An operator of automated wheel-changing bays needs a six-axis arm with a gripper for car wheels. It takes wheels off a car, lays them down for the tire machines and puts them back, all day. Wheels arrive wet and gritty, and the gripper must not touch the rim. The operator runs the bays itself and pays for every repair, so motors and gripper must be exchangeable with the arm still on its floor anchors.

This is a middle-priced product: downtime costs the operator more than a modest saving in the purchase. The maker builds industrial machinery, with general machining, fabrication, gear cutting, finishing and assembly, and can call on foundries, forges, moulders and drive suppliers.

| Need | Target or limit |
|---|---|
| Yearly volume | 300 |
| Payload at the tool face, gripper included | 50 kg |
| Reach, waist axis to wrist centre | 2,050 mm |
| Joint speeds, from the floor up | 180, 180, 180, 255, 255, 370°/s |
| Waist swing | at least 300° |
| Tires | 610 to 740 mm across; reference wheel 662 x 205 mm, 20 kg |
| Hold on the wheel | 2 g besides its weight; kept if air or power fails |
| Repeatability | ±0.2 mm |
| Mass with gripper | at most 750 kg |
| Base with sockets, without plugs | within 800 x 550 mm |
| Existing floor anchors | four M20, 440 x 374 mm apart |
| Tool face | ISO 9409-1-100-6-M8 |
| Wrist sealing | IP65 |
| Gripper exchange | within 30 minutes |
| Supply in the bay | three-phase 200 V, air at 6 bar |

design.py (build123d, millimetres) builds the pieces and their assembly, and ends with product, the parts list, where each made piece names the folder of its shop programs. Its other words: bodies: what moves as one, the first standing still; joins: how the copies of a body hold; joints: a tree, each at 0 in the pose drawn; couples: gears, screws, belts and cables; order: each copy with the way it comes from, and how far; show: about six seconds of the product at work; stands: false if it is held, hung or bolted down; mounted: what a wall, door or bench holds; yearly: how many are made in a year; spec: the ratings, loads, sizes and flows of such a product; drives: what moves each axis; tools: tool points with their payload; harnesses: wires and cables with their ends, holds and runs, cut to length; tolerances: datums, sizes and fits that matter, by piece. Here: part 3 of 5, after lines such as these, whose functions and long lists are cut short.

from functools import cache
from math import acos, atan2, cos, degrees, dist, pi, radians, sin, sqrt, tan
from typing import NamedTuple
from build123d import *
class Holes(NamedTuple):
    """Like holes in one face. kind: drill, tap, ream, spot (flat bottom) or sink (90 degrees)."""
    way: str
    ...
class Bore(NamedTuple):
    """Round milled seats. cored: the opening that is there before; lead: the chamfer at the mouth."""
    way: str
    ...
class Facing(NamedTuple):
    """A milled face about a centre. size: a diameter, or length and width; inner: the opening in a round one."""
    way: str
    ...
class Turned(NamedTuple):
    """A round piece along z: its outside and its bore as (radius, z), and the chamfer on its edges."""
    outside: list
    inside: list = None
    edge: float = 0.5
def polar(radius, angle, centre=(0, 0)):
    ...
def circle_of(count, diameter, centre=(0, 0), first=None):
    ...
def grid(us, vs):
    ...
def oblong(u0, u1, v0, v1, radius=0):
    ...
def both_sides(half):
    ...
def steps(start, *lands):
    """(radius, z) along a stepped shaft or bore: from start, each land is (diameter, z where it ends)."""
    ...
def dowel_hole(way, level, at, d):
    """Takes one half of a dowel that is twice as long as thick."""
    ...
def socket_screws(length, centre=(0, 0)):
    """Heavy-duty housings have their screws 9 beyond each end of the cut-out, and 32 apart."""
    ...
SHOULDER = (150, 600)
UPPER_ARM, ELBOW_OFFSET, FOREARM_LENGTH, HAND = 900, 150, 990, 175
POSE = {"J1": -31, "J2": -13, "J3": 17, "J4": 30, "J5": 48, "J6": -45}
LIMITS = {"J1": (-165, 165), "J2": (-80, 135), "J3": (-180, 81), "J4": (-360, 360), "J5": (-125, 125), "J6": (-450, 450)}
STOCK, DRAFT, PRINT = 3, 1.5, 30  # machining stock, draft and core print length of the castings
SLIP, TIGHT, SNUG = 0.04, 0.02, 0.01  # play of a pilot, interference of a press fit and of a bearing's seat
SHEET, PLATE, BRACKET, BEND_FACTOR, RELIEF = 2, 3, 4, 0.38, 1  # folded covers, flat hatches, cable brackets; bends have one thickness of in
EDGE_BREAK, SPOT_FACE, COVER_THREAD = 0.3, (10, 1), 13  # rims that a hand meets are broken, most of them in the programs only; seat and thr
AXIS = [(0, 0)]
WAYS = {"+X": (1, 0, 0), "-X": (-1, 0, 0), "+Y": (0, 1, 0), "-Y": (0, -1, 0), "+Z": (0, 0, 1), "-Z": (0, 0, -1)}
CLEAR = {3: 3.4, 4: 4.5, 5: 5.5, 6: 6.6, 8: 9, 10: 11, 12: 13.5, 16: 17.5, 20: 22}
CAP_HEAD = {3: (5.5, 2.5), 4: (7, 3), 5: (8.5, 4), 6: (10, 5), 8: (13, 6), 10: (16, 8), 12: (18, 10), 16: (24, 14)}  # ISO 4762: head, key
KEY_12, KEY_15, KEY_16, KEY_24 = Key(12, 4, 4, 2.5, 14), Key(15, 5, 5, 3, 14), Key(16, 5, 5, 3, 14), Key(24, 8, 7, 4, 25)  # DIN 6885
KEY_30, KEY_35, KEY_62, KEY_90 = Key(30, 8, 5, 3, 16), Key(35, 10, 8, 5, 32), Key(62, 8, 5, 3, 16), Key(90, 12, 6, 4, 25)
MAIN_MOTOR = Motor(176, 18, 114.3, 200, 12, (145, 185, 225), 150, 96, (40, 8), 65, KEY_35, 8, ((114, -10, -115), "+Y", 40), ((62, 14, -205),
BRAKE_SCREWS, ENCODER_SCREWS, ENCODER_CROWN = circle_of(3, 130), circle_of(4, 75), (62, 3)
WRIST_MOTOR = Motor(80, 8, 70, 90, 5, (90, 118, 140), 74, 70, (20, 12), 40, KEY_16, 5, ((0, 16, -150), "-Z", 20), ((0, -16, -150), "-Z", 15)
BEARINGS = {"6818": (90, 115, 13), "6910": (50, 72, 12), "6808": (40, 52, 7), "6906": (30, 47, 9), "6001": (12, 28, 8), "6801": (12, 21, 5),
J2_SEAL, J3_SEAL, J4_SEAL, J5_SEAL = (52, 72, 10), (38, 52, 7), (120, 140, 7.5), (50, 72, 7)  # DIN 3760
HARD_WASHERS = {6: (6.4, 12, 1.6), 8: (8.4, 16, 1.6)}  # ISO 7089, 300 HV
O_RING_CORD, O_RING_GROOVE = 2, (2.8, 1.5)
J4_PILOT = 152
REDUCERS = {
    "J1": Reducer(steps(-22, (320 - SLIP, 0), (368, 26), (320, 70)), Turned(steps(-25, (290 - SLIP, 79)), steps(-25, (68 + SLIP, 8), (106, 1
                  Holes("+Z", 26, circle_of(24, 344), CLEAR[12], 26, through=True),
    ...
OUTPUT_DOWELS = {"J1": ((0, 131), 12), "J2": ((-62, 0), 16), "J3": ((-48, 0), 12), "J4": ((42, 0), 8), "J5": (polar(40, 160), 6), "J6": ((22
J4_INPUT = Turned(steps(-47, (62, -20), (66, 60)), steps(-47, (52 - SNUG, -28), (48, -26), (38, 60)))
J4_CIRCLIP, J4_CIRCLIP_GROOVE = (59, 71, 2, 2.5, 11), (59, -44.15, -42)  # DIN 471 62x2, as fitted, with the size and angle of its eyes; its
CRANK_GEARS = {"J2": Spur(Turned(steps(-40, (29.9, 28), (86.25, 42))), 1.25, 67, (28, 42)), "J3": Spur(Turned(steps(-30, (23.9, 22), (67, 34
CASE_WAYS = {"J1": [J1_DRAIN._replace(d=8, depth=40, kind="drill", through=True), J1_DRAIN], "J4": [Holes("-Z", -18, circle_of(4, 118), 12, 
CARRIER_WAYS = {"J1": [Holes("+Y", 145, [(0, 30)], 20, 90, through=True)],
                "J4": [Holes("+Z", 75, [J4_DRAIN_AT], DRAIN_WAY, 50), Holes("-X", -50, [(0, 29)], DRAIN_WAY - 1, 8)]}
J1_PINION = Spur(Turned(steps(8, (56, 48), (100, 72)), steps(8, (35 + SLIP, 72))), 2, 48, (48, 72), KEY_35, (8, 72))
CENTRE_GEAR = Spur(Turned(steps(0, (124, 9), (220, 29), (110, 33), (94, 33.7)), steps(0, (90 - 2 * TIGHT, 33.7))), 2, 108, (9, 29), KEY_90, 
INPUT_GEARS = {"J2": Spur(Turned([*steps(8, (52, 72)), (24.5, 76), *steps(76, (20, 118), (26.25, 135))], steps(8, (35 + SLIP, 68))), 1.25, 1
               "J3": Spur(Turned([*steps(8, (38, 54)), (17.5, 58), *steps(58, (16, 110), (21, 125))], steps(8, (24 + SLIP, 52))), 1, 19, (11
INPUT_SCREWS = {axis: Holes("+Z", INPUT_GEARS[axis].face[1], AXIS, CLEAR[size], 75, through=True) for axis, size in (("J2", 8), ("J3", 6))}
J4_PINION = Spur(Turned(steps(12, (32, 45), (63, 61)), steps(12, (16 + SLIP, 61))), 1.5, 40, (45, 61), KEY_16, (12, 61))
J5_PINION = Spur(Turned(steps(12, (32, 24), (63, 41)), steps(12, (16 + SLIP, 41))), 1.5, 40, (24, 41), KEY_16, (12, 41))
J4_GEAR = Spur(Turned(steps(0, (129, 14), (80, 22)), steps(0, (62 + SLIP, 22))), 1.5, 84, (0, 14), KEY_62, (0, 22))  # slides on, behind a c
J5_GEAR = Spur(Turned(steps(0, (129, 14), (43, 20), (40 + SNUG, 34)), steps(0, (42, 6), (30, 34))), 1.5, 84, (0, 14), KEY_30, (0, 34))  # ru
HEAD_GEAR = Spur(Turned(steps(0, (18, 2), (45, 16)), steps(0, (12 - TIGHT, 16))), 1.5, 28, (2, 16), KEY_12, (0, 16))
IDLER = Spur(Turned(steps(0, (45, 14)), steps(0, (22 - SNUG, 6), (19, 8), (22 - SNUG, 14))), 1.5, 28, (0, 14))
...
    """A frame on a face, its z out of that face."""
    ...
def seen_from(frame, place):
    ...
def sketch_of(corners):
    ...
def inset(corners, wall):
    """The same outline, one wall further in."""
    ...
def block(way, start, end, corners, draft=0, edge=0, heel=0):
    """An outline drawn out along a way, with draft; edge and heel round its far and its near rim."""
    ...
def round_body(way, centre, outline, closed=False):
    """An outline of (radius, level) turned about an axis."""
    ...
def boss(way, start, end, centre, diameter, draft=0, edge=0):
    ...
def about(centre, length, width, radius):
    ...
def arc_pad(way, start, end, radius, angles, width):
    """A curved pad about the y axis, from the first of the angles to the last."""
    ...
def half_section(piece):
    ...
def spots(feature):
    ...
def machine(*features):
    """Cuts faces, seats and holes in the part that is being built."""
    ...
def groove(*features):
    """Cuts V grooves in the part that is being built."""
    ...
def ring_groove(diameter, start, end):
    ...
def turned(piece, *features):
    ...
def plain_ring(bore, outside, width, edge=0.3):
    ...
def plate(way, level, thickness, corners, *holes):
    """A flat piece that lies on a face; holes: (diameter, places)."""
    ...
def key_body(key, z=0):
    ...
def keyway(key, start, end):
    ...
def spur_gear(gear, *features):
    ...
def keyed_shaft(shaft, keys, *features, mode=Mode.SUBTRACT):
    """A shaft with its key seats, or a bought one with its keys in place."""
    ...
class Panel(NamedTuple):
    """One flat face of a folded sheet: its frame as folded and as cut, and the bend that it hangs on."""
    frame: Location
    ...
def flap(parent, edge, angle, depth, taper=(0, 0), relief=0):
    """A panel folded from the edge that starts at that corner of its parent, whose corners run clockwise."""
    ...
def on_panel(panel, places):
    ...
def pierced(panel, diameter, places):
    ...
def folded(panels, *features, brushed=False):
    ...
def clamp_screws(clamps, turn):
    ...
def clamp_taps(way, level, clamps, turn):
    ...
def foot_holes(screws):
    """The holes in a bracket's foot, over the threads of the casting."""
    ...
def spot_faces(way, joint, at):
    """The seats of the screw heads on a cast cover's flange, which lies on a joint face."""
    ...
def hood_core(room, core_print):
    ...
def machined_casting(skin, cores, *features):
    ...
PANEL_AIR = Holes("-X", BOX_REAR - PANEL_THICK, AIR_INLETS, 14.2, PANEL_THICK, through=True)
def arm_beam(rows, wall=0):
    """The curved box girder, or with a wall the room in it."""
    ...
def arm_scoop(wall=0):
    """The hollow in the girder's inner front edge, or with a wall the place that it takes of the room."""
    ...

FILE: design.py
@cache
def upper_arm_skin():
    with BuildPart() as arm:
        add(arm_beam(ARM_ROWS))
        add(block("-Y", ARM_ROWS[0][3] + 4, ARM_RIM - 2, [(x, z + 14 if z > 150 else z - 60) for x, z in ARM_STEP], 20), mode=Mode.SUBTRACT)
        add([block("+Y", ARM_PARTING, ARM_RIM, ARM_ROOT, DRAFT, edge=6), block("-Y", ARM_PARTING, ARM_INNER, ARM_ROOT, 12)])
        add(arm_scoop(), mode=Mode.SUBTRACT)
        add([block("+Y", ARM_PARTING, ARM_ROWS[-1][3] - 3, ARM_NECK, DRAFT, edge=5), block("-Y", ARM_PARTING, ARM_PARTING - 6, ARM_NECK, 35)])
        add(round_body("+Y", (0, UPPER_ARM), [(ARM_HUB / 2 - 3, ARM_INNER), (ARM_HUB / 2, ARM_PARTING), (ARM_HUB / 2 - 4, ARM_RIM, 8)]))
        add(round_body("+Y", ARM_LUG, [(ARM_LUG_BOSS / 2 - 1, ARM_INNER + 2), (ARM_LUG_BOSS / 2, ARM_PARTING), (ARM_LUG_BOSS / 2 - 2, ARM_LUG_HOLE.level, 3)]))
        add([block("+Y", y - 18, y, about(at, PAD_SIZE[0] + 3, PAD_SIZE[1] + 3, PAD_SIZE[1] / 2 + 1), 6, edge=2) for at, y in ARM_PADS])
        add(block("-Y", ARM_SEAT + 2, ARM_HATCH_Y - STOCK, inset(ARM_HATCH, -3), 6))
        add([arc_pad(way, ARM_PARTING, y, STOP_ARC, STOP_SEATS, 50) for way, y in (("-Y", STOP_PAD_Y - STOCK), ("+Y", ARM_PARTING + 12))])
        add([boss("+Y", ARM_INNER - 1, ARM_SEAT + 7, (0, z), d, 10, 3) for z, d in ((0, 90), (UPPER_ARM, 70))], mode=Mode.SUBTRACT)
    return arm.part


@cache
def upper_arm_cores():
    with BuildPart() as core:
        add(arm_beam(ARM_ROWS, ARM_WALL))
        add(block("+Z", 100, 252, oblong(-150, 200, 100, 320)), mode=Mode.SUBTRACT)
        add([block("+Y", 138, ARM_RIM - ARM_WALL, ROOT_ROOM, edge=8, heel=8), block("+Y", 134, 192, NECK_ROOM, edge=6, heel=6)])
        add(block("+Y", 200, 282, STEP_ROOM, edge=6))
        add(arm_scoop(ARM_WALL), mode=Mode.SUBTRACT)
        for z, diameter, floor in ((0, J2_CUP, J2_CUP_FLOOR), (UPPER_ARM, J3_CUP, J3_CUP_FLOOR)):
            add(boss("+Y", ARM_INNER, floor + STOCK, (0, z), diameter + 10), mode=Mode.SUBTRACT)
            add(round_body("+Y", (0, z), [(diameter / 2 - 1, floor + STOCK, 4), (diameter / 2, ARM_RIM), (diameter / 2 - 2, ARM_RIM + PRINT)]))
        add(block("-Y", ARM_PARTING + 6, ARM_HATCH_Y - PRINT, ARM_WINDOW, DRAFT))
    return [core.part]


def make_upper_arm():
    return machined_casting(upper_arm_skin(), upper_arm_cores(), *ARM_BOLT_HOLES, *ARM_WORK, *ARM_JIG)


def make_arm_hatch():
    return plate("-Y", ARM_HATCH_Y, PLATE, ARM_HATCH, (CLEAR[5], ARM_HATCH_SCREWS))


ARM_CLAMP_TAPS = Holes("-Y", ARM_BRACKET_Y, [*clamp_screws([ARM_CLAMP], 0), ARM_EARTH], 6, BRACKET, "tap", True)


def arm_bracket_panels():
    floor = Panel(spot("-Y", ARM_BRACKET_Y + BRACKET), Location(), BRACKET, ARM_BRACKET)
    web = flap(floor, 0, 90, ARM_BRACKET_Y - ARM_BRACKET_SEAT.level - 2 * BRACKET)
    return [floor, web, flap(web, 1, -90, 16)]


def make_arm_cable_bracket():
    return folded(arm_bracket_panels(), ARM_CLAMP_TAPS, foot_holes(ARM_BRACKET_SCREWS))


# ================================================================ elbow
@cache
def elbow_housing_skin():
    with BuildPart() as housing:
        add(block("+Y", ELBOW_RIGHT + 3, ELBOW_LEFT, ELBOW_SIDE, edge=12, heel=12))
        add(block("+X", -70, 180, ELBOW_BEVEL), mode=Mode.SUBTRACT)
        add(block("+Z", 250, 340, ELBOW_SCOOP, heel=14), mode=Mode.SUBTRACT)
        add(boss("+Y", ELBOW_RIGHT - STOCK, J3_CASE_Y + STOCK, (0, 0), ELBOW_DRUM))
        add(boss("+X", 130, ELBOW_NOSE + STOCK, J4_AXIS, 190))
        add(block("+X", 160, NOSE_BLOCK_FACE, NOSE_BLOCK, edge=1.5))
        add([block("-X", NOSE_BLOCK_FACE, NOSE_BLOCK_FACE - 7, slot, 5) for slot in NOSE_SLOTS], mode=Mode.SUBTRACT)
        add(block("-X", ELBOW_REAR + 18, ELBOW_REAR - STOCK, REAR_FLANGE))
        add(block("-Y", ELBOW_RIGHT + 22, ELBOW_RIGHT - STOCK, inset(ELBOW_HATCH, -2)))
        add(block("+Y", ELBOW_LEFT - 14, INLET_END, INLET))
        add([block("+Z", top - 16, top, pad, 6, edge=2) for pad, top in ROOF_PADS])
        add([block("+Y", ELBOW_LEFT - 14, ELBOW_LEFT + 6, pad, 6, edge=3) for pad in SIDE_PADS])
        add(arc_pad("+Y", ELBOW_LEFT - 2, ELBOW_LEFT + 16, SIDE_ARC, SIDE_ARC_SEATS, 34))
        add(block("-Z", -100, -130, oblong(-40, 40, -110, 40, 12), 6, edge=4))
    return housing.part

@cache
def elbow_housing_cores():
    with BuildPart() as rooms:
        add(boss("-Y", J3_MOTOR_Y + STOCK, ELBOW_RIGHT - PRINT, (0, 0), 208))
        add(block("+X", BULKHEAD - STOCK, 120, oblong(-137, 0, 40, 120)), mode=Mode.SUBTRACT)
        add(block("-X", BULKHEAD - STOCK, ELBOW_REAR - PRINT, MOTOR_ROOM))
        add(block("-Y", 0, J3_MOTOR_Y - STOCK, about((0, 0), 136, 136, 31)), mode=Mode.SUBTRACT)
        add(boss("-Y", ELBOW_LEFT, ELBOW_POST.level, *ELBOW_POST.at, 22, edge=2), mode=Mode.SUBTRACT)
        add(block("-Y", -120, ELBOW_RIGHT - PRINT, ELBOW_WINDOW))
        add(block("+X", 2, 120, CABLE_LOFT, edge=6, heel=6))
        add([block("+Y", 56, INLET_END + PRINT, INLET_ROOM, heel=8), block("+Y", 88, INLET_END + PRINT, INLET_POCKET, heel=6)])
        add([block("+Y", -20, 74, REAR_POCKET, edge=6), block("+Y", -126, 36, CHIN_POCKET, edge=5, heel=5), block("+X", 100, 146, CHEEK_POCKET, edge=4)])
        add(round_body("+Y", (0, 0), [(95, J3_MOTOR_Y + STOCK), (110, 14), (122, 44), (122, 100)]) & block("+Y", -20, 110, J3_SEAT), mode=Mode.SUBTRACT)
    with BuildPart() as gear_room:
        add(round_body("+X", J4_AXIS, [(69, GEAR_ROOM[0], 3), (69, GEAR_ROOM[1] - 12), (J4_PILOT / 2 - STOCK, GEAR_ROOM[1] - 6), (J4_PILOT / 2 - STOCK, ELBOW_NOSE + PRINT)]))
        add([boss("+X", *GEAR_ROOM, at, 72, edge=4) for at in WRIST_MOTORS_AT[:2]])
        add([boss("+X", BULKHEAD - STOCK, GEAR_ROOM[0] + 1, at, 64) for at in WRIST_MOTORS_AT])
    reducer_room = round_body("+Y", (0, 0), [(22, J3_MOTOR_Y - STOCK), (22, J3_RECESS_Y), (87, J3_RECESS_Y, 1), (97, 45, 3), (97, J3_CASE_Y + PRINT)])
    return [rooms.part, gear_room.part, reducer_room]


def make_elbow_housing():
    return machined_casting(elbow_housing_skin(), elbow_housing_cores(), *ELBOW_WORK, *ELBOW_JIG)


CUP_WORK = [Facing("+Y", ELBOW_RIGHT, (0, 0), 270, 144), Holes("+Y", ELBOW_RIGHT, CUP_SCREWS, CLEAR[5], LID_FLANGE, through=True)]
CUP_SEATS = spot_faces("-Y", ELBOW_RIGHT, CUP_SCREWS)


@cache
def motor_cup_skin():
    with BuildPart() as cup:
        add(boss("-Y", ELBOW_RIGHT + STOCK, ELBOW_RIGHT - LID_FLANGE, (0, 0), CUP_FLANGE, 3))
        add(cup_hood(0))
    return cup.part


def cup_hood(wall):
    return [boss("-Y", ELBOW_RIGHT + STOCK, CUP_END + wall, (0, 0), CUP_BODY - 2 * wall, 6, 9 - wall),
            *[block("-Y", ELBOW_RIGHT + STOCK, CUP_END + wall, inset(lobe, wall), 2.5, edge=8 - wall) for lobe in CUP_LOBES]]


def motor_cup_cores():
    return hood_core(cup_hood(CUP_WALL), block("+Y", ELBOW_RIGHT + STOCK, ELBOW_RIGHT + PRINT, oblong(-112, 90, -90, 112, 90), 5))


def make_motor_cup():
    return machined_casting(motor_cup_skin(), motor_cup_cores(), *CUP_WORK, CUP_SEATS, CUP_VENT)


REAR_COVER_WORK = [Facing("+X", ELBOW_REAR, (-28, 140), (280, 310)), Holes("+X", ELBOW_REAR, REAR_SCREWS, CLEAR[5], LID_FLANGE, through=True)]
REAR_SEATS = spot_faces("-X", ELBOW_REAR, REAR_SCREWS)


@cache
def rear_cover_skin():
    with BuildPart() as cover:
        add(block("-X", ELBOW_REAR + STOCK, ELBOW_REAR - LID_FLANGE, REAR_FLANGE, 3))
        add(block("-X", ELBOW_REAR, REAR_HOOD_END, REAR_HOOD, 6, edge=8))
        fillet(cover.edges(Select.NEW), 3)
    return cover.part


def rear_cover_cores():
    return hood_core([block("-X", ELBOW_REAR + STOCK, REAR_HOOD_END + LID_WALL, inset(REAR_HOOD, LID_WALL), 6, edge=4)], block("+X", ELBOW_REAR + STOCK, ELBOW_REAR + PRINT, REAR_HOOD, 5))


def make_rear_cover():
    return machined_casting(rear_cover_skin(), rear_cover_cores(), *REAR_COVER_WORK, REAR_SEATS)


def make_elbow_hatch():
    return plate("-Y", ELBOW_RIGHT, PLATE, ELBOW_HATCH, (CLEAR[5], ELBOW_HATCH_SCREWS))


INLET_SIDES = {"-X": INLET[0][0], "+X": INLET[1][0]}
CLINCH_HOLES = [Holes(way, INLET_SIDES[way], at, 2 * CLINCH_NUT.outside[0][0], SHEET, through=True) for way, at in BRACKET_SIDE_SCREWS.items()]


def elbow_cover_panels():
    face = Panel(spot("-Y", ELBOW_COVER_Y), Location(), SHEET, ELBOW_COVER)
    face = pierced(face, CLEAR[6], [point("+Y", 0, at) for at in clamp_screws(ELBOW_CLAMPS, ELBOW_CLAMP_TURN)])
    return [face, flap(face, 0, 48, 85, (50, 70)), flap(face, 4, 47, 64), flap(face, 1, 90, 63, (0, 66), RELIEF), *[flap(face, edge, 90, 63, relief=RELIEF) for edge in (3, 5, 6)]]


def make_elbow_cover():
    return folded(elbow_cover_panels(), *CLINCH_HOLES, brushed=True)


def elbow_bracket_panels():
    top = Panel(spot("-Z", BRACKET_SCREWS.level + PLATE), Location(), PLATE, [])
    corners = oblong(INLET_SIDES["-X"] + PLATE, INLET_SIDES["+X"] - PLATE, *BRACKET_SPAN)
    top = top._replace(corners=on_panel(top, corners))
    top = pierced(pierced(top, CLEAR[6], BRACKET_SCREWS.at), PANEL_AIR.d, AIR_OUTLETS + TOOL_SOCKET)
    front, rear = flap(top, 1, 90, 125), flap(top, 3, 90, 80)
    length = BRACKET_SPAN[1] - BRACKET_SPAN[0]
    front = front._replace(corners=[(0, 0), (0, 125), (length + 24, 125), (length + 24, 40), (length, 14), (length, 0)])
    rear = rear._replace(corners=[(0, 0), (0, 14), (-24, 40), (-24, 80), (length, 80), (length, 0)])
    return [top, *[pierced(side, CLEAR[5] + 0.5, [point(way, 0, at) for at in BRACKET_SIDE_SCREWS[way]]) for side, way in ((front, "+X"), (rear, "-X"))]]


def make_elbow_bracket():
    return folded(elbow_bracket_panels())


ELBOW_CLAMP_TAPS = clamp_taps("+Y", ELBOW_COVER_Y - SHEET - CLAMP_STACK, ELBOW_CLAMPS, ELBOW_CLAMP_TURN)


def elbow_cable_bracket_panels():
    top = Panel(spot("-Y", ELBOW_CLAMP_TAPS.level), Location(), BRACKET, ELBOW_CABLE_BRACKET)
    web = flap(top, 0, 90, ELBOW_CLAMP_TAPS.level - INLET_END - 4 * BRACKET)
    return [top, web, flap(web, 1, -90, 14)]


def make_elbow_cable_bracket():
    return folded(elbow_cable_bracket_panels(), ELBOW_CLAMP_TAPS, foot_holes(ELBOW_CABLE_BRACKET_SCREWS))


def make_motor_spacer():
    with BuildPart() as spacer:
        add(block("+Z", -MOTOR_SPACER, 0, about((0, 0), WRIST_MOTOR.square, WRIST_MOTOR.square, SPACER_CORNER)))
        Cylinder((WRIST_MOTOR.pilot - SLIP) / 2, SPACER_PILOT, align=(Align.CENTER, Align.CENTER, Align.MIN))
        machine(*SPACER_WORK)
    return spacer.part


# ================================================================ forearm and wrist
@cache
def forearm_skin():
    with BuildPart() as forearm:
        add(round_body("+X", (0, 0), TUBE))
        add(block("+X", NECK_BACK - 2, TUBE_END + STOCK, WRIST_FLANGE))
        fillet(forearm.edges(Select.NEW), 3)
        for way, side in (("+Y", 1), ("-Y", -1)):
            add(boss(way, side * 42, side * PAD_FACE, (ROUND_PAD[0], 0), ROUND_PAD[1] + 3, 6, 2))
            add(block(way, side * 40, side * PAD_FACE, about((LONG_PAD[0], 0), LONG_PAD[1] + 4, LONG_PAD[2] + 4, LONG_PAD[2] / 2 + 1), 6, edge=2))
        add(Rot(SMALL_BOSS_TURN, 0, 0) * block("+Y", 48, SMALL_BOSS_FACE, about((LONG_PAD[0], 0), 20, 18, 4), 6, edge=1))
    return forearm.part


def forearm_cores():
    return [round_body("+X", (0, 0), TUBE_ROOM)]


def make_forearm(broken=True):
    with BuildPart() as forearm:
        add(machined_casting(forearm_skin(), forearm_cores(), *FOREARM_WORK, *BACK_FACES, *FOREARM_JIG))
        if broken:
            backs = [face for face in forearm.faces().filter_by(Plane.YZ) if round(face.center().X) in (ROOT_FACE, NECK_BACK)]
            chamfer([edge for face in backs for edge in face.outer_wire().edges()], EDGE_BREAK)
    return forearm.part


@cache
def wrist_neck_skin():
    with BuildPart() as neck:
        add(round_body("+X", (0, 0), NECK))
        add(boss("+Y", BARREL_RIGHT - STOCK, BARREL_LEFT + STOCK, (0, 0), BARREL))
        fillet(neck.edges(Select.NEW), 3)
        add(block("+X", NECK_FACE - STOCK, NECK_FLANGE, WRIST_FLANGE, edge=4))
        add(block("+Y", 34, 43, about((NECK_PAD[0], 0), NECK_PAD[1], NECK_PAD[2] + 2, NECK_PAD[2] / 2), 6, edge=2))
        add(block("+Y", 40, 44, about((NECK_PAD[0], 0), NECK_PAD[1] - 14, 7, 3)), mode=Mode.SUBTRACT)
    return neck.part


def wrist_neck_cores():
    with BuildPart() as core:
        add(round_body("+X", (0, 0), [(29, NECK_FACE - PRINT), (29, -30), (20, -8)]))
        add(boss("+Y", BARREL_RIGHT - PRINT, BARREL_LEFT + PRINT, (0, 0), 58))
    return [core.part]


def make_wrist_neck():
    return machined_casting(wrist_neck_skin(), wrist_neck_cores(), *NECK_WORK, *NECK_GREASE, NECK_ZERO)


@cache
def wrist_head_skin():
    with BuildPart() as head:
        add(round_body("+X", (0, 0), [(HEAD_BARREL / 2, 30), (HEAD_BARREL / 2, HEAD_FACE - 8, 10), (HEAD_BARREL / 2 - 4, HEAD_FACE + STOCK)]))
        add(block("+Y", FORK_RIGHT, FORK_LEFT, BRIDGE_RELIEF), mode=Mode.SUBTRACT)
        add([Rot(0, limit, 0) * boss("-X", 0, NECK_FACE, (0, 0), NECK_SADDLE) for limit in LIMITS["J5"]], mode=Mode.SUBTRACT)
        add(boss("+Y", CHEEK_RIGHT - STOCK, FORK_RIGHT, (0, 0), CHEEK_DRUM, DRAFT, 6))
        add(block("+Y", FORK_LEFT, CHEEK_LEFT + STOCK, OVAL, heel=8))
    return head.part


def wrist_head_cores():
    with BuildPart() as gear_room:
        add(block("+Y", CASE_FLOOR + STOCK, CHEEK_LEFT + PRINT, OVAL_ROOM))
        add([boss("+Y", 14, CHEEK_LEFT, HEAD_SHAFTS[1], HEAD_CORED), boss("+X", HEAD_FACE - 20, HEAD_FACE + PRINT, (0, 0), HEAD_CORED)])
    return [boss("+Y", CHEEK_RIGHT - PRINT, FORK_RIGHT + 0.5, (0, 0), 134), gear_room.part]


def make_wrist_head():
    return machined_casting(wrist_head_skin(), wrist_head_cores(), *HEAD_WORK, HEAD_GREASE_WAY, HEAD_GREASE, HEAD_ZERO)


def make_oval_cover():
    return plate("+Y", CHEEK_LEFT + GASKET, OVAL_COVER, OVAL, (CLEAR[4], OVAL_SCREWS))


def make_oval_gasket():
    with BuildPart() as gasket:
        add(plate("+Y", CHEEK_LEFT, GASKET, OVAL, (CLEAR[4], OVAL_SCREWS)))
        add(block("+Y", CHEEK_LEFT, CHEEK_LEFT + GASKET, OVAL_ROOM), mode=Mode.SUBTRACT)
    return gasket.part


def make_bearing_cartridge():
    with BuildPart() as cartridge:
        revolve(half_section(CARTRIDGE), Axis.Z)
        Box(CARTRIDGE_FLATS, 100, 200, mode=Mode.INTERSECT)
        machine(CARTRIDGE_HOLES)
    return cartridge.part


# ================================================================ turned pieces, gears and shafts
def make_cable_tube():
    with BuildPart() as tube:
        revolve(half_section(CABLE_TUBE), Axis.Z)
        add([ring_groove(*size) for size in CABLE_TUBE_GROOVES], mode=Mode.SUBTRACT)
        machine(CABLE_TUBE_HOLES)
    return tube.part


def make_coupling():
    with BuildPart() as coupling:
        revolve(half_section(COUPLING), Axis.Z)
        add(keyway(KEY_16, 0, COUPLING.outside[-1][1]), mode=Mode.SUBTRACT)
        machine(SET_SCREWS["Coupling"])
    return coupling.part


def make_forearm_adapter():
    return turned(ADAPTER, *ADAPTER_WORK, *J4_DRAIN_WAYS)


def make_bearing_sleeve():
    with BuildPart() as sleeve:
        revolve(half_section(SLEEVE), Axis.Z)
        add(ring_groove(*SLEEVE_GROOVE), mode=Mode.SUBTRACT)
    return sleeve.part


def make_wrist_cap():
    return turned(CAP, CAP_HOLES)


def make_tool_flange():
    return turned(TOOL_FLANGE, *FLANGE_WORK, FLANGE_DOWEL, FLANGE_ZERO)


def make_stop_pin():
    return turned(STOP_PIN)


def make_idler_pin():
    return turned(IDLER_PIN, IDLER_THREAD)


def make_j1_pinion():
    return spur_gear(J1_PINION)


def make_centre_gear():
    return spur_gear(CENTRE_GEAR)


def make_j2_input_gear():
    return spur_gear(INPUT_GEARS["J2"], INPUT_SCREWS["J2"])


def make_j3_input_gear():
    return spur_gear(INPUT_GEARS["J3"], INPUT_SCREWS["J3"])


def make_j4_pinion():
    return spur_gear(J4_PINION)


def make_j5_pinion():
    return spur_gear(J5_PINION)


def make_j4_gear():
    return spur_gear(J4_GEAR)


def make_j5_gear():
    return spur_gear(J5_GEAR)


def make_head_gear():
    return spur_gear(HEAD_GEAR)


def make_idler_gear():
    return spur_gear(IDLER)


def make_j5_shaft():
    with BuildPart() as shaft:
        add(keyed_shaft(J5_SHAFT, J5_SHAFT_KEYS))
        add(ring_groove(*J5_CIRCLIP_GROOVE), mode=Mode.SUBTRACT)
    return shaft.part


def make_j6_shaft():
    return keyed_shaft(J6_SHAFT, J6_SHAFT_KEYS, J6_SHAFT_THREAD)


def make_cross_shaft():
    return keyed_shaft(CROSS_SHAFT, CROSS_SHAFT_KEYS)


def make_j2_cable_guard():
    return cable_guard(*J2_GUARD)


def make_j3_cable_guard():
    return cable_guard(*J3_GUARD)


def cable_guard(bore, outside, thickness):
    with BuildPart() as guard:
        with BuildSketch():
            Circle(outside / 2)
            Circle(bore / 2, mode=Mode.SUBTRACT)
        extrude(amount=thickness)
    return guard.part


# ================================================================ wheel clamp; beam, plates, carriage and jaw lie about the beam's middle plane
def make_clamp_plate():
    with BuildPart() as part:
        add(block("+X", 0, CLAMP_THICK, CLAMP_PLATE))
        machine(*CLAMP_PLATE_WORK, CLAMP_PLATE_HOLES, BEAM_DOWELS, PLATE_POSTS)
    return part.part


def make_centring_ring():
    return turned(CENTRING_RING)


BEAM_TAPS = [Holes("+Y", BEAM_HALF, END_SCREWS, 6, 16, "tap"), Holes("-Y", -BEAM_HALF, END_SCREWS, 6, 16, "tap")]
BEAM_WALL = BEAM_SECTION[0] / 2 - BEAM_VOID[1][0]
BEAM_HOLES = [Holes("+X", BEAM_FRONT, MIDDLE_TAPS.at, CLEAR[5], BEAM_WALL, through=True), Holes("-X", CLAMP_THICK, MIDDLE_TAPS.at, 9.5, BEAM_WALL, through=True),
              Holes("+X", BEAM_FRONT, AXIS, PINION_PIN[0], BEAM_WALL, "ream", True), Holes("-X", CLAMP_THICK, [(y, 0) for y, _ in BEAM_DOWELS.at], DOWEL_SLIDE, BEAM_WALL, "ream", True)]


def beam_profile():
    deep, wide = BEAM_SECTION
    slot = sketch_of(both_sides([(-depth, half) for half, depth in T_SLOT]))
    with BuildSketch() as profile:
        RectangleRounded(deep, wide, 2)
        for turn, reach, count in ((0, deep, 4), (90, wide, 2), (180, deep, 4), (270, wide, 2)):
            add([Rot(0, 0, turn) * Pos(reach / 2, SLOT_PITCH * (k - (count - 1) / 2)) * slot for k in range(count)], mode=Mode.SUBTRACT)
        add(sketch_of(BEAM_VOID), mode=Mode.SUBTRACT)
        with Locations(BEAM_PORTS):
            Circle(2.5, mode=Mode.SUBTRACT)
    return spot("+Y", -BEAM_HALF, (BEAM_X, 0)) * profile.sketch


def make_clamp_beam():
    with BuildPart() as beam:
        extrude(beam_profile(), 2 * BEAM_HALF, dir=(0, 1, 0))
        machine(*BEAM_TAPS, *BEAM_HOLES)
    return beam.part


END_PLATE_HOLES = [Holes("+Y", BEAM_HALF + CLAMP_THICK, at, CLEAR[m], CLAMP_THICK, through=True) for m, at in ((8, RODS), (6, END_SCREWS))]
MIDDLE_PLATE_HOLES = [Holes("+Y", CLAMP_THICK / 2, at, CLEAR[m], CLAMP_THICK, through=True) for m, at in ((8, RODS), (12, [CYLINDER_AT]))] + [MIDDLE_TAPS, VALVE_TAPS, PINION_SEAT]


def make_end_plate():
    return plate("+Y", BEAM_HALF, CLAMP_THICK, END_PLATE, *[(h.d, h.at) for h in END_PLATE_HOLES])


def make_middle_plate():
    with BuildPart() as part:
        add(block("+Y", -CLAMP_THICK / 2, CLAMP_THICK / 2, MIDDLE_PLATE))
        machine(*MIDDLE_PLATE_HOLES)
    return part.part


def make_jaw_pinion():
    return spur_gear(JAW_PINION)

def make_jaw_rack():
    module, half = JAW_PINION.module, RACK_PITCH / 4 + BACKLASH / 2
    gap = both_sides([(RACK_LINE + h * module, half - h * module * tan(radians(20))) for h in (-1.2, 1.25)])
    with BuildPart() as rack:
        add(block("+X", *RACK_X, oblong(*RACK_Y, RACK_LINE - module, RACK_BACK)))
        add([block("+X", *RACK_X, [(y + (k + 0.5) * RACK_PITCH, z) for z, y in gap]) for k in RACK_GAPS], mode=Mode.SUBTRACT)
        machine(RACK_HOLES)
    return rack.part


def make_guide_rod():
    return turned(GUIDE_ROD, *ROD_THREADS)


def make_guide_bush():
    return turned(BUSH)


def carriage_profile():
    with BuildSketch() as profile:
        add(sketch_of(CARRIAGE))
        with Locations(CYLINDER_AT):
            Circle(CYLINDER_BARREL / 2 + 0.5, mode=Mode.SUBTRACT)
        with Locations(RODS):
            Circle(ROD_D / 2 + 1, mode=Mode.SUBTRACT)
    return spot("-Y", CARRIAGE_SPAN[0]) * profile.sketch


def make_carriage():
    with BuildPart() as carriage:
        extrude(carriage_profile(), CARRIAGE_SPAN[1] - CARRIAGE_SPAN[0], dir=(0, 1, 0))
        machine(*CARRIAGE_WORK)
    return carriage.part


def make_jaw_arm():
    width, thick = JAW_BAR
    return plate("+X", JAW_X, thick, oblong(JAW_START, PADDLE_Y + thick, -width / 2, width / 2), (JAW_HOLES.d, JAW_HOLES.at))


def paddle_blank():
    width, thick = JAW_BAR
    return plate("+Y", PADDLE_Y, thick, oblong(PADDLE_ROOT, PADDLE_TIP, -width / 2, width / 2))


def make_jaw_paddle():
    with BuildPart() as paddle:
        add(paddle_blank())
        groove(*PADDLE_BEVELS, *SERRATIONS)
    return paddle.part


# ================================================================ bought parts
def socket_body(socket):
    """A round receptacle behind its mouth; an angled one stands on a stem."""
    mouth, way, diameter = socket
    frame = Location(Plane(mouth, z_dir=WAYS[way]))
    with BuildPart() as part:
        add(frame * boss("+Z", -diameter - 4, 0, (0, 0), diameter))
        if mouth[0]:
            root = Vector(mouth) - Vector(WAYS[way]) * (diameter / 2 + 3)
            add(boss("+X", mouth[0] - 36, mouth[0], (root.Y, root.Z), diameter - 4))
    return part.part


def make_stator(motor):
    half, corner = motor.square / 2, (motor.circle / 2 - CAP_HEAD[motor.screw][0] / 2 - 2) * sqrt(2) - motor.square / 2
    with BuildPart() as stator:
        add(block("-Z", 0, -motor.flange, about((0, 0), motor.square, motor.square, round(motor.square / 6))))
        add(block("-Z", -motor.flange, -motor.lengths[0], both_sides([(half, corner, 4), (corner, half, 4), (-corner, half, 4), (-half, corner, 4)]), edge=2))
        revolve(half_section(Turned(steps(-1, (motor.pilot - SLIP, 3)))), Axis.Z)
        if -motor.power[0][2] < motor.lengths[0]:
            add(socket_body(motor.power))
        add(round_body("+Z", (0, 0), steps(-motor.lengths[0], (motor.key.shaft + 0.1, 10 - motor.lengths[0]), (0.6 * motor.square + 1, -motor.flange), (motor.shoulder[0] + 0.1, 3))), mode=Mode.SUBTRACT)
        if motor.seal:
            machine(Bore("+Z", 3, AXIS, *motor.seal[1:]))
        machine(Holes("-Z", -motor.flange, circle_of(4, motor.circle), CLEAR[motor.screw], motor.flange, through=True))
    return stator.part


def make_rotor(motor):
    shaft = Turned(steps(-motor.lengths[1] - 10, (motor.key.shaft, 11 - motor.lengths[0]), (0.6 * motor.square, -motor.flange - 1), motor.shoulder, (motor.key.shaft, motor.shaft)))
    with BuildPart() as rotor:
        revolve(half_section(shaft), Axis.Z)
        add(key_body(motor.key, motor.shaft - motor.key.length / 2 - 3))
        machine(rotor_thread(motor))
    return rotor.part


def rotor_thread(motor):
    return Holes("+Z", motor.shaft, AXIS, motor.end_screw, 3 * motor.end_screw, "tap")


def screw_heads(size, level, at):
    """The heads of a motor's own screws, on a face that looks backward."""
    head, key = CAP_HEAD[size]
    with BuildPart() as heads:
        with BuildSketch(Plane.XY.offset(level)):
            with Locations(*at):
                Circle(head / 2)
                RegularPolygon(key / 2, 6, major_radius=False, mode=Mode.SUBTRACT)
        extrude(amount=-size)
    return heads.part.solids()


def make_brake(motor):
    with BuildPart() as brake:
        revolve(half_section(Turned(steps(-motor.lengths[1], (motor.brake, -motor.lengths[0])), steps(-motor.lengths[1], (motor.key.shaft + 1, -motor.lengths[0])), 1)), Axis.Z)
        if motor.lengths[0] < -motor.power[0][2] < motor.lengths[1]:
            add(socket_body(motor.power))
        if motor is MAIN_MOTOR:
            add(screw_heads(6, -motor.lengths[1], BRAKE_SCREWS))
    return brake.part


def make_encoder(motor):
    with BuildPart() as encoder:
        add(boss("-Z", -motor.lengths[1], -motor.lengths[2], (0, 0), motor.encoder, 2, 5))
        add([socket_body(socket) for socket in (motor.power, motor.signal) if -socket[0][2] > motor.lengths[1]])
        if motor is MAIN_MOTOR:
            add([boss("-Z", -motor.lengths[2], -motor.lengths[2] - ENCODER_CROWN[1], (0, 0), ENCODER_CROWN[0], 2, 1), *screw_heads(3, -motor.lengths[2], ENCODER_SCREWS)])
        machine(Holes("+Z", -motor.lengths[1], AXIS, motor.key.shaft + 1, 11, "spot"))
    return encoder.part


def o_ring_groove(bore, level, into):
    width, depth = O_RING_GROOVE
    return round_body("+Z", (0, 0), about(((bore + O_RING_CORD) / 2, level + into * depth / 2), width, depth, 0), closed=True)


def flange_side(reducer):
    return 1 if reducer.case_holes.level > 0 else -1


def output_level(reducer):
    return max(reducer.carrier.outside)[1]


def crank_places(axis):
    return circle_of(3, INPUT_GEARS[axis].module * (INPUT_GEARS[axis].teeth + CRANK_GEARS[axis].teeth), first=0)


CAP_TAPS = Holes("-Z", REDUCERS["J5"].case[1][1], CAP_HOLES.at, 4, 9, "tap")
SCREW_WINDOWS = Holes("-Z", REDUCERS["J5"].case[0][1], circle_of(12, 82, first=0), 15, 4, through=True)
TUBE_TAPS = Holes("-Z", REDUCERS["J1"].carrier_holes.level, CABLE_TUBE_HOLES.at, 6, 13, "tap")
J4_SEAL_SEAT = Bore("+Z", REDUCERS["J4"].case[-1][1], AXIS, J4_SEAL[1], 10, 0, 0.8)
CASE_WORK = {**CASE_WAYS, "J4": [*CASE_WAYS["J4"], J4_SEAL_SEAT], "J5": [CAP_TAPS, SCREW_WINDOWS]}
CARRIER_WORK = {**CARRIER_WAYS, "J1": [*CARRIER_WAYS["J1"], TUBE_TAPS]}


def make_reducer_case(axis):
    reducer = REDUCERS[axis]
    bore, outside, width = reducer.bearing
    with BuildPart() as case:
        revolve(half_section(Turned(reducer.case, steps(reducer.case[0][1], *reducer.input_wall, (bore + 1, reducer.case[-1][1])), 0.8)), Axis.Z)
        add([boss("+Z", z, z + width, (0, 0), outside) for z in reducer.bearings], mode=Mode.SUBTRACT)
        add(o_ring_groove(reducer.o_rings[0], 0, flange_side(reducer)), mode=Mode.SUBTRACT)
        machine(reducer.case_holes, *CASE_WORK.get(axis, []))
    return case.part


def make_reducer_carrier(axis):
    reducer = REDUCERS[axis]
    with BuildPart() as carrier:
        revolve(half_section(reducer.carrier), Axis.Z)
        add(o_ring_groove(reducer.o_rings[1], output_level(reducer), -1), mode=Mode.SUBTRACT)
        if axis in CRANK_GEARS:
            (journal, start), _, (rim, floor), _ = CRANK_GEARS[axis].blank.outside
            for at in crank_places(axis):
                add(round_body("+Z", at, steps(start - 0.1, (2 * journal + 0.1, floor - 3), (2 * rim + 3, output_level(reducer)))), mode=Mode.SUBTRACT)
        machine(reducer.carrier_holes, dowel_hole("+Z", output_level(reducer), *OUTPUT_DOWELS[axis]), *CARRIER_WORK.get(axis, []))
    return carrier.part


def make_j4_reducer_input():
    with BuildPart() as shaft:
        add(keyed_shaft(J4_INPUT, [(KEY_62, -31)], mode=Mode.ADD))
        add(ring_groove(*J4_CIRCLIP_GROOVE), mode=Mode.SUBTRACT)
    return shaft.part


def make_circlip(bore, outside, thickness, eye, eye_angle):
    with BuildPart() as clip:
        with BuildSketch():
            Circle(outside / 2)
            Circle(bore / 2, mode=Mode.SUBTRACT)
            Rectangle(outside, 6, align=(Align.MIN, Align.CENTER), mode=Mode.SUBTRACT)
            with Locations([polar((bore + outside) / 4, angle) for angle in (-eye_angle, eye_angle)]):
                Circle(eye / 2, mode=Mode.SUBTRACT)
        extrude(amount=thickness)
    return clip.part


def make_bearing_ring(size, outer, balls=0):
    """balls: their diameter, where they alone locate a piece; they are drawn as one bead on the inner ring."""
    bore, outside, width = BEARINGS[size]
    land = bore + 0.32 * (outside - bore)
    with BuildPart() as ring:
        add(plain_ring(land + 0.1, outside, width) if outer else plain_ring(bore, land, width))
        if balls:
            with Locations((0, 0, width / 2)):
                Torus(land / 2 + 0.8, (balls + 0.1 * outer) / 2, mode=Mode.SUBTRACT if outer else Mode.ADD)
    return ring.part


def make_lip_seal(bore, outside, width):
    """Drawn free: the rim is 0.3 over its seat, the lip 0.8 under its shaft."""
    shaft, seat = bore / 2, outside / 2
    return round_body("+Z", (0, 0), [(shaft + 1, 0), (seat + 0.15, 0), (seat + 0.15, width - 1), (seat - 0.4, width), (shaft + 1, width), (shaft - 0.4, 0.7 * width)], closed=True)


def make_face_seal(bore, outside, free, fitted):
    """Drawn free: the body is stretched onto its shaft, and the lip is bent back by the face at z = 0."""
    inner, outer, root = bore / 2, outside / 2, 0.4 * fitted
    return round_body("+Z", (0, 0), [(inner, fitted), (outer, fitted), (outer, root), (inner + 6, root), (outer, 0), (outer - 1, fitted - free), (inner, root)], closed=True)


def make_o_ring(bore):
    with BuildPart() as ring:
        Torus((bore + O_RING_CORD) / 2, O_RING_CORD / 2)
    return ring.part


def make_key(key):
    with BuildPart() as part:
        add(key_body(key))
    return part.part


def hexagon(across, start, end):
    return block("+Z", start, end, circle_of(6, across / cos(pi / 6), first=0))


def make_screw(standard, d, length):
    """A socket screw: ISO 4762 cap, ISO 7380 button, ISO 10642 countersunk or ISO 4026 set screw."""
    (head, key), dome = CAP_HEAD[d], (0.95 if d < 6 else 0.875) * d
    shank = [(d / 2 - 0.6, -length), (d / 2, 0.6 - length)]
    outline, key = {"ISO4762": ([(d / 2, 0), (head / 2, 0), (head / 2, 0.9 * d), (0.44 * head, d)], key),
                    "ISO7380": ([(d / 2, 0), (dome, 0), (dome, 0.1 * d), (0.7 * d, 0.36 * d), (0.42 * d, 0.55 * d)], key - 1),
                    "ISO10642": ([(d / 2, -0.62 * d), (1.12 * d, 0)], key - 1),
                    "ISO4026": ([(d / 2, 0)], d / 2)}[standard]
    with BuildPart() as screw:
        add(round_body("+Z", (0, 0), shank + outline))
        add(hexagon(key, outline[-1][1] - 0.45 * d, outline[-1][1]), mode=Mode.SUBTRACT)
    return screw.part


def make_stud(d, length):
    return turned(Turned(steps(-length, (d, 0)), edge=0.6))


def make_diamond_pin(d):
    """Its head bears on two lands only, so it clocks a piece and leaves the centring to the pilot."""
    with BuildPart() as pin:
        revolve(half_section(Turned(steps(-d, (d + SNUG, 0), (d - TIGHT, d)))), Axis.Z)
        with BuildSketch():
            Circle(d)
            Polygon((0.45 * d, 0), (0, 0.7 * d), (-0.45 * d, 0), (0, -0.7 * d), mode=Mode.SUBTRACT)
        extrude(amount=d, mode=Mode.SUBTRACT)
    return pin.part


def make_dowel(d, length):
    return turned(Turned(steps(-length / 2, (d + SNUG, length / 2))))  # ISO 8734, m6


def make_nut(d, across, height):
    with BuildPart() as nut:
        add(hexagon(across, 0, height))
        revolve(half_section(Turned(steps(0, (across / cos(pi / 6) + 0.2, height)), edge=height / 10)), Axis.Z, mode=Mode.INTERSECT)
        Hole(d / 2)
    return nut.part


SLOT_NUT_THREAD = Holes("+Z", -0.6, AXIS, 6, 6.6, "tap", True)
NUT_BAR_THREADS = SLOT_NUT_THREAD._replace(at=grid([0], BEAM_SCREWS))


def make_slot_nut(length, threads):
    with BuildPart() as nut:
        add(block("+Y", -length / 2, length / 2, [(-3.15, -0.6), (3.15, -0.6), (3.15, -2.2), (6.6, -2.2), (6.6, -3.9), (3.6, -7.2), (-3.6, -7.2), (-6.6, -3.9), (-6.6, -2.2), (-3.15, -2.2)]))
        machine(threads)
    return nut.part


def make_grease_nipple():
    with BuildPart() as nipple:
        add(round_body("+Z", (0, 0), [(5, -8), (5, 4), (2.4, 7), (2.4, 10), (3.3, 12), (2, 15)]))
        add(hexagon(12, 0, 5))
    return nipple.part


def make_clamp_half(bundle):
    height = bundle / 2 + CLAMP_WALL
    with BuildPart() as clamp:
        add(plate("-Z", 0, height, about((0, 0), *CLAMP_SIZE, 5), (CLEAR[6], clamp_screws(AXIS, 0))))
        add(boss("+Y", -CLAMP_SIZE[1], CLAMP_SIZE[1], (0, 0), bundle), mode=Mode.SUBTRACT)
    return clamp.part


STACKING_THREAD = Holes("+Z", STACKING_BOLT[0], AXIS, 6, 10, "tap")


def make_stacking_bolt():
    head, shank = STACKING_BOLT
    with BuildPart() as bolt:
        add([boss("+Z", -shank, 0, (0, 0), 6), hexagon(11, 0, head)])
        machine(STACKING_THREAD._replace(kind="spot"))
    return bolt.part


def locking_lever():
    half = LEVER_WIDTH / 2
    with BuildPart() as lever:
        add(block("+Y", -half, half, LEVER))
        add(block("+Y", LEVER_CHEEK - half, half - LEVER_CHEEK, oblong(-30, LEVER_GRIP, 0, 40)), mode=Mode.SUBTRACT)
        add(boss("+Y", 1 - half, half - 1, LEVER_PIVOT, 8))
    return lever.part


def make_panel_socket(name):
    (length, _), lever = SOCKETS[name], locking_lever()
    with BuildPart() as socket:
        add(plate("+Z", 0, 4, about((0, 0), length + 28, SOCKET_WIDTH + 8, 4), (CLEAR[4], socket_screws(length))))
        add(block("+Z", -PANEL_THICK - 1, 28, about((0, 0), length - 1, SOCKET_WIDTH - 1, 4)))
        with PolarLocations(length / 2, 2):
            add(lever)
        add(block("+Z", 14, 28, about((0, 0), length - 7, SOCKET_WIDTH - 7, 2)), mode=Mode.SUBTRACT)
    return socket.part


def make_tool_socket():
    with BuildPart() as socket:
        revolve(half_section(Turned(steps(TOOL_SOCKET_ENDS[0], (14, 4), (13, TOOL_SOCKET_ENDS[1])))), Axis.Z)
        add(hexagon(17, 0, 4))
    return socket.part


def make_bulkhead_union():
    with BuildPart() as union:
        revolve(half_section(Turned(steps(UNION_ENDS[0], (14, 6), (15, UNION_ENDS[1])))), Axis.Z)
        add(hexagon(17, 0, 6))
        Hole(2)
    return union.part


def make_tie_post():
    with BuildPart() as post:
        revolve(half_section(Turned(steps(-8, (8, 1), (10, 32)))), Axis.Z)
        add(hexagon(13, 0, 6))
    return post.part


def make_elbow_buffer():
    length, width, height = ELBOW_BUFFER
    screws = circle_of(2, ELBOW_BUFFER_PITCH)
    with BuildPart() as buffer:
        add(block("+Z", 0, height, about((0, 0), width, length, 4), edge=2))
        machine(Holes("+Z", height, screws, CLEAR[6], height, through=True), Holes("+Z", height, screws, 11, height - 6, "spot"))
    return buffer.part


CYLINDER_PORTS = Holes("-Z", -CYLINDER_CAP[0] / 2, [(CYLINDER_AT[0] + x, CARRIAGE_SPAN[1] + CYLINDER_CAP[1] / 2) for x in (-11, 11)], *PORT, "spot")


def make_cylinder_barrel():
    start, end = CARRIAGE_SPAN
    with BuildPart() as barrel:
        add(boss("+Y", start + 1, end, CYLINDER_AT, CYLINDER_BARREL))
        add(plate("+Y", end, CYLINDER_CAP[1], about(CYLINDER_AT, CYLINDER_CAP[0], CYLINDER_CAP[0], 5), (CLEAR[6], CYLINDER_SCREWS)))
        add(round_body("+Y", CYLINDER_AT, steps(start, (PISTON_ROD + 0.1, start + 30), (CYLINDER_BORE, end - 4))), mode=Mode.SUBTRACT)
        machine(CYLINDER_PORTS)
    return barrel.part


PISTON_THREAD = Holes("-Y", CLAMP_THICK / 2, [CYLINDER_AT], 12, 22, "tap")


def make_piston():
    front = CARRIAGE_SPAN[0] + 30 + JAW_TRAVEL[1]
    with BuildPart() as piston:
        add(round_body("+Y", CYLINDER_AT, steps(CLAMP_THICK / 2, (PISTON_ROD, front), (CYLINDER_BORE - 0.1, front + 24))))
        machine(PISTON_THREAD)
    return piston.part


def make_lock_valve():
    with BuildPart() as valve:
        add(plate("-Z", BEAM_UNDERSIDE, VALVE_HEIGHT, VALVE, (CLEAR[5], VALVE_TAPS.at)))
        machine(VALVE_INLETS, *VALVE_OUTLETS.values(), GAUGE_PORT)
    return valve.part


def make_pressure_switch():
    with BuildPart() as switch:
        revolve(half_section(PRESSURE_SWITCH), Axis.Z)
        add(hexagon(14, 0, 5))
    return switch.part


def make_jaw_sensor():
    (x, inner), (_, outer) = SENSOR_SCREWS
    width, height, ear = JAW_SENSOR
    with BuildPart() as sensor:
        add(plate("-Z", BEAM_UNDERSIDE, ear, oblong(x - width / 2, x + width / 2, outer - 8, inner + 8, 3), (CLEAR[6], SENSOR_SCREWS)))
        add(block("-Z", BEAM_UNDERSIDE, BEAM_UNDERSIDE - height, oblong(x - width / 2, x + width / 2, outer + 8, inner - 8), edge=2))
        add(boss("-Z", BEAM_UNDERSIDE - height, SENSOR_SOCKET[2], SENSOR_SOCKET, 8))
    return sensor.part


def make_tire():
    crown, bead, half = TIRE_D / 2, RIM_D / 2, TIRE_WIDTH / 2
    section = both_sides([(crown, half - 20, 34), (crown - 55, half + 2, 70), (bead + 16, half - 12, 0), (bead + 16, half - 16, 0), (bead, half - 16, 0), (bead, half - 30, 0), (crown - 55, half - 8, 30), (crown - 16, half - 28, 16)])
    with BuildPart() as tire:
        revolve(Plane.XZ * sketch_of(section), Axis.Z)
        for z in (-46, -16, 16, 46):
            revolve(Plane.XZ * sketch_of(about((crown, z), 14, 9, 0)), Axis.Z, mode=Mode.SUBTRACT)
        with Locations((0, 0, half - 20), (0, 0, 20 - half)), PolarLocations(crown, 60, 3):
            Box(12, 4, 50, mode=Mode.SUBTRACT)
    return tire.part


def make_wheel_rim():
    bead, half = RIM_D / 2, TIRE_WIDTH / 2 - 16
    barrel = both_sides([(bead - 16, half - 45), (bead, half - 25), (bead, half), (bead + 15, half), (bead + 15, half + 8), (bead - 5, half + 8), (bead - 5, half - 23), (bead - 21, half - 43)])
    with BuildPart() as rim:
        revolve(Plane.XZ * sketch_of(barrel), Axis.Z)
        add(boss("+Z", -half - 4, 40 - half, (0, 0), 160))
        with Locations((0, 0, 8 - half)), PolarLocations((bead + 68) / 2, 10):
            Box(bead - 74, 20, 22)
        machine(Holes("+Z", 40 - half, AXIS, 64, 44, through=True), Holes("+Z", 40 - half, circle_of(5, 114.3), 16, 44, through=True))
    return rim.part


# ================================================================ the links as they stand
BASE = Rot(0, 0, 180 - POSE["J1"])
TURRET = BASE * Rot(0, 0, POSE["J1"])
ARM = TURRET * Pos(SHOULDER[0], 0, SHOULDER[1]) * Rot(0, POSE["J2"], 0)
ELBOW = ARM * Pos(0, 0, UPPER_ARM) * Rot(0, POSE["J3"], 0)
FOREARM = ELBOW * Pos(0, 0, ELBOW_OFFSET) * Rot(POSE["J4"], 0, 0)
WRIST = FOREARM * Pos(FOREARM_LENGTH, 0, 0)
HEAD = WRIST * Rot(0, POSE["J5"], 0)
TOOL = HEAD * Pos(HAND, 0, 0) * Rot(POSE["J6"], 0, 0)
BEAM = TOOL * Pos(0, 0, BEAM_Z)
JAWS = {"left jaw": BEAM, "right jaw": BEAM * Rot(180, 0, 0)}

PLACES, BODIES, JOINS, JOINTS, COUPLES, MOTORS, CLAMP_HOLDS = {}, {}, [], [], [], {}, []


def up(z):
    return Pos(0, 0, z)


def where(frame, place=(0, 0, 0)):
    return [round(v, 3) for v in (frame * Pos(*place)).position]


def heading(frame, way="+Z"):
    return [round(v, 6) for v in ((frame * Pos(*WAYS.get(way, way))).position - frame.position).normalized()]


def copies(piece, body, *frames):
    """Places copies of a piece on a body, and gives their names."""
    placed = PLACES.setdefault(piece, [])
    names = [f"{piece}-{len(placed) + k + 1}" for k in range(len(frames))]
    placed += frames
    BODIES.setdefault(body, []).extend(names)
    return names


def step(names, frame, way, travel):
    return {"put": names, "from": heading(frame, way), "travel": travel}


def put(piece, body, frame, way="+Z", travel=60):
    return step(copies(piece, body, frame), frame, way, travel)


def last(piece):
    return f"{piece}-{len(PLACES[piece])}"


def pressed(onto, piece, body, frame, way="+Z", travel=60, how="press"):
    move = put(piece, body, frame, way, travel)
    JOINS.append([last(piece), onto, how])
    return move


def fitted(piece, body, link, way, level, at, travel=30):
    return step(copies(piece, body, *[link * spot(way, level, p) for p in at]), link, way, travel)


def screwed(size, body, link, way, level, at, kind="Cap screw", locked=False):
    return fitted(f"{kind} {size}" + ", thread lock" * locked, body, link, way, level, at, int(size.partition("x")[2]) + 2)


def plugged(body, link, way, level, at, size="M10x10"):
    """Screw plugs, which their thread lock also seals."""
    return screwed(size, body, link, way, level, at, "Screw plug", locked=True)


def sunk_plug(body, link, port):
    """In a round face a plug lies 1 under the surface."""
    return plugged(body, link * spots(port)[0], "+Z", -1, AXIS)


def on_washers(size, body, link, way, level, at, kind="Cap screw", locked=False):
    """Hardened washers spread the screws' preload on aluminium."""
    d = int(size[1:].partition("x")[0])
    return [fitted(f"Hardened washer M{d}", body, link, way, level, at, 5), screwed(size, body, link, way, level + HARD_WASHERS[d][2] * sum(WAYS[way]), at, kind, locked)]


def set_screw(piece, body):
    """The set screw of the copy placed last, its tip on the shaft."""
    hole = SET_SCREWS[piece]
    length = hole.d + 1
    return screwed(f"M{hole.d}x{length}", body, PLACES[piece][-1], hole.way, hole.level + hole.depth - length, hole.at, "Set screw", locked=True)


def end_screw(size, washer, body, frame, level, kind="Cap screw"):
    return [put(washer, body, frame * up(level)), screwed(size, body, frame, "+Z", level + END_WASHERS[washer][2], AXIS, kind, locked=True)]


def from_the_side(move, frame, way, reach):
    """The same step, a copy at a time: each is brought in square to the axis of the frame, then along its own."""
    axis, moves = Vector(heading(frame, way)), []
    for name in move["put"]:
        piece, _, number = name.rpartition("-")
        out = axis.cross(PLACES[piece][int(number) - 1].position - frame.position).cross(axis).normalized()
        moves.append({"put": [name], "path": [list(Vector(move["from"]) * move["travel"]), list(out * reach)]})
    return moves


def round_a_corner(move, travel, frame, *legs):
    """The same step, its copies brought in along other ways first. legs: way and reach, from the inside outward."""
    return {"put": move["put"], "path": [list(Vector(move["from"]) * travel), *[list(Vector(heading(frame, way)) * reach) for way, reach in legs]]}


def group(name, moves, frame, way, travel):
    return [{"group": name, "steps": [{"put": moves[0]["put"]}, *moves[1:]]}, step(["@" + name], frame, way, travel)]


def bearing(size, frame, inner, outer, way="+Z", travel=40):
    """inner, outer: the body of each ring, and the copy that it is pressed on or in, or None where it slides."""
    rings = [copies(f"Bearing {size} {ring} ring", body, frame)[0] for ring, (body, _) in (("inner", inner), ("outer", outer))]
    JOINS.extend([ring, seat, "press"] for ring, (_, seat) in zip(rings, (inner, outer)) if seat)
    return step(rings, frame, way, travel)


def hinge(name, on, moves, frame, way="+Z"):
    JOINTS.append({"name": name, "type": "hinge", "on": on, "moves": moves, "at": where(frame), "axis": heading(frame, way)})
    if name in LIMITS:
        JOINTS[-1]["range"] = [limit - POSE[name] for limit in LIMITS[name]]


def couple(follows, drive, ratio, follower, driver, **kind):
    COUPLES.append({"follows": follows, "drive": drive, "ratio": ratio, "between": [follower, driver], **kind})


def meshed(driver, driver_teeth, frame, teeth, bevel=False):
    """Turns a gear about its axis until its teeth stand in the gaps of its driver."""
    seen = [seen_from(a, (b * up(bevel)).position) for a, b in ((driver, frame), (frame, driver))]
    first, second = (degrees(atan2(p.Y, p.X)) for p in seen)
    return frame * Rot(0, 0, (second + (first * driver_teeth + 180) / teeth) % (360 / teeth))


def motor(axis, size, body, frame, rotor):
    names = [copies(f"{size} motor {part}", body, frame)[0] for part in ("stator", "brake", "encoder")] + copies(f"{size} motor rotor", f"{axis} rotor", rotor)
    hinge(f"{axis} rotor", body, f"{axis} rotor", frame)
    MOTORS[axis] = dict(zip(("stator", "brake", "encoder", "rotor"), names), frame=frame)
    return {"put": names}


def motor_screws(size, kind, body, frame, locked=False):
    return screwed(size, body, frame, "-Z", -kind.flange, circle_of(4, kind.circle), locked=locked)


def dowel(first, second, body, frame, d, length):
    """A dowel about the face between two pieces: it is driven into the first, and the second is drawn onto it."""
    move = pressed(first, f"Dowel {d}x{length}", body, frame)
    JOINS.append([*move["put"], second, "press"])
    return move


def diamond_pin(piece, body, link, way, level, at, d):
    """A pin driven into a face beside its pilot, with the lands across the line to the axis."""
    x, y, _ = seen_from(spot(way, level), point(way, level, at))
    return pressed(piece, f"Diamond pin {d}", body, link * spot(way, level, at) * Rot(0, 0, degrees(atan2(y, x))))


def shimmed(size, shaft, body, frame, key):
    """A mitre gear goes onto its shaft after its shim and its key. key: the piece and its frame."""
    back = {"Large": LARGE_MITRE, "Small": SMALL_MITRE}[size]["hub"][-1][1]
    return [put(f"{size} mitre shim", body, frame * up(back), "-Z"), pressed(shaft, key[0], body, key[1], "+X", 6), pressed(shaft, f"{size} mitre gear", body, frame, "-Z")]
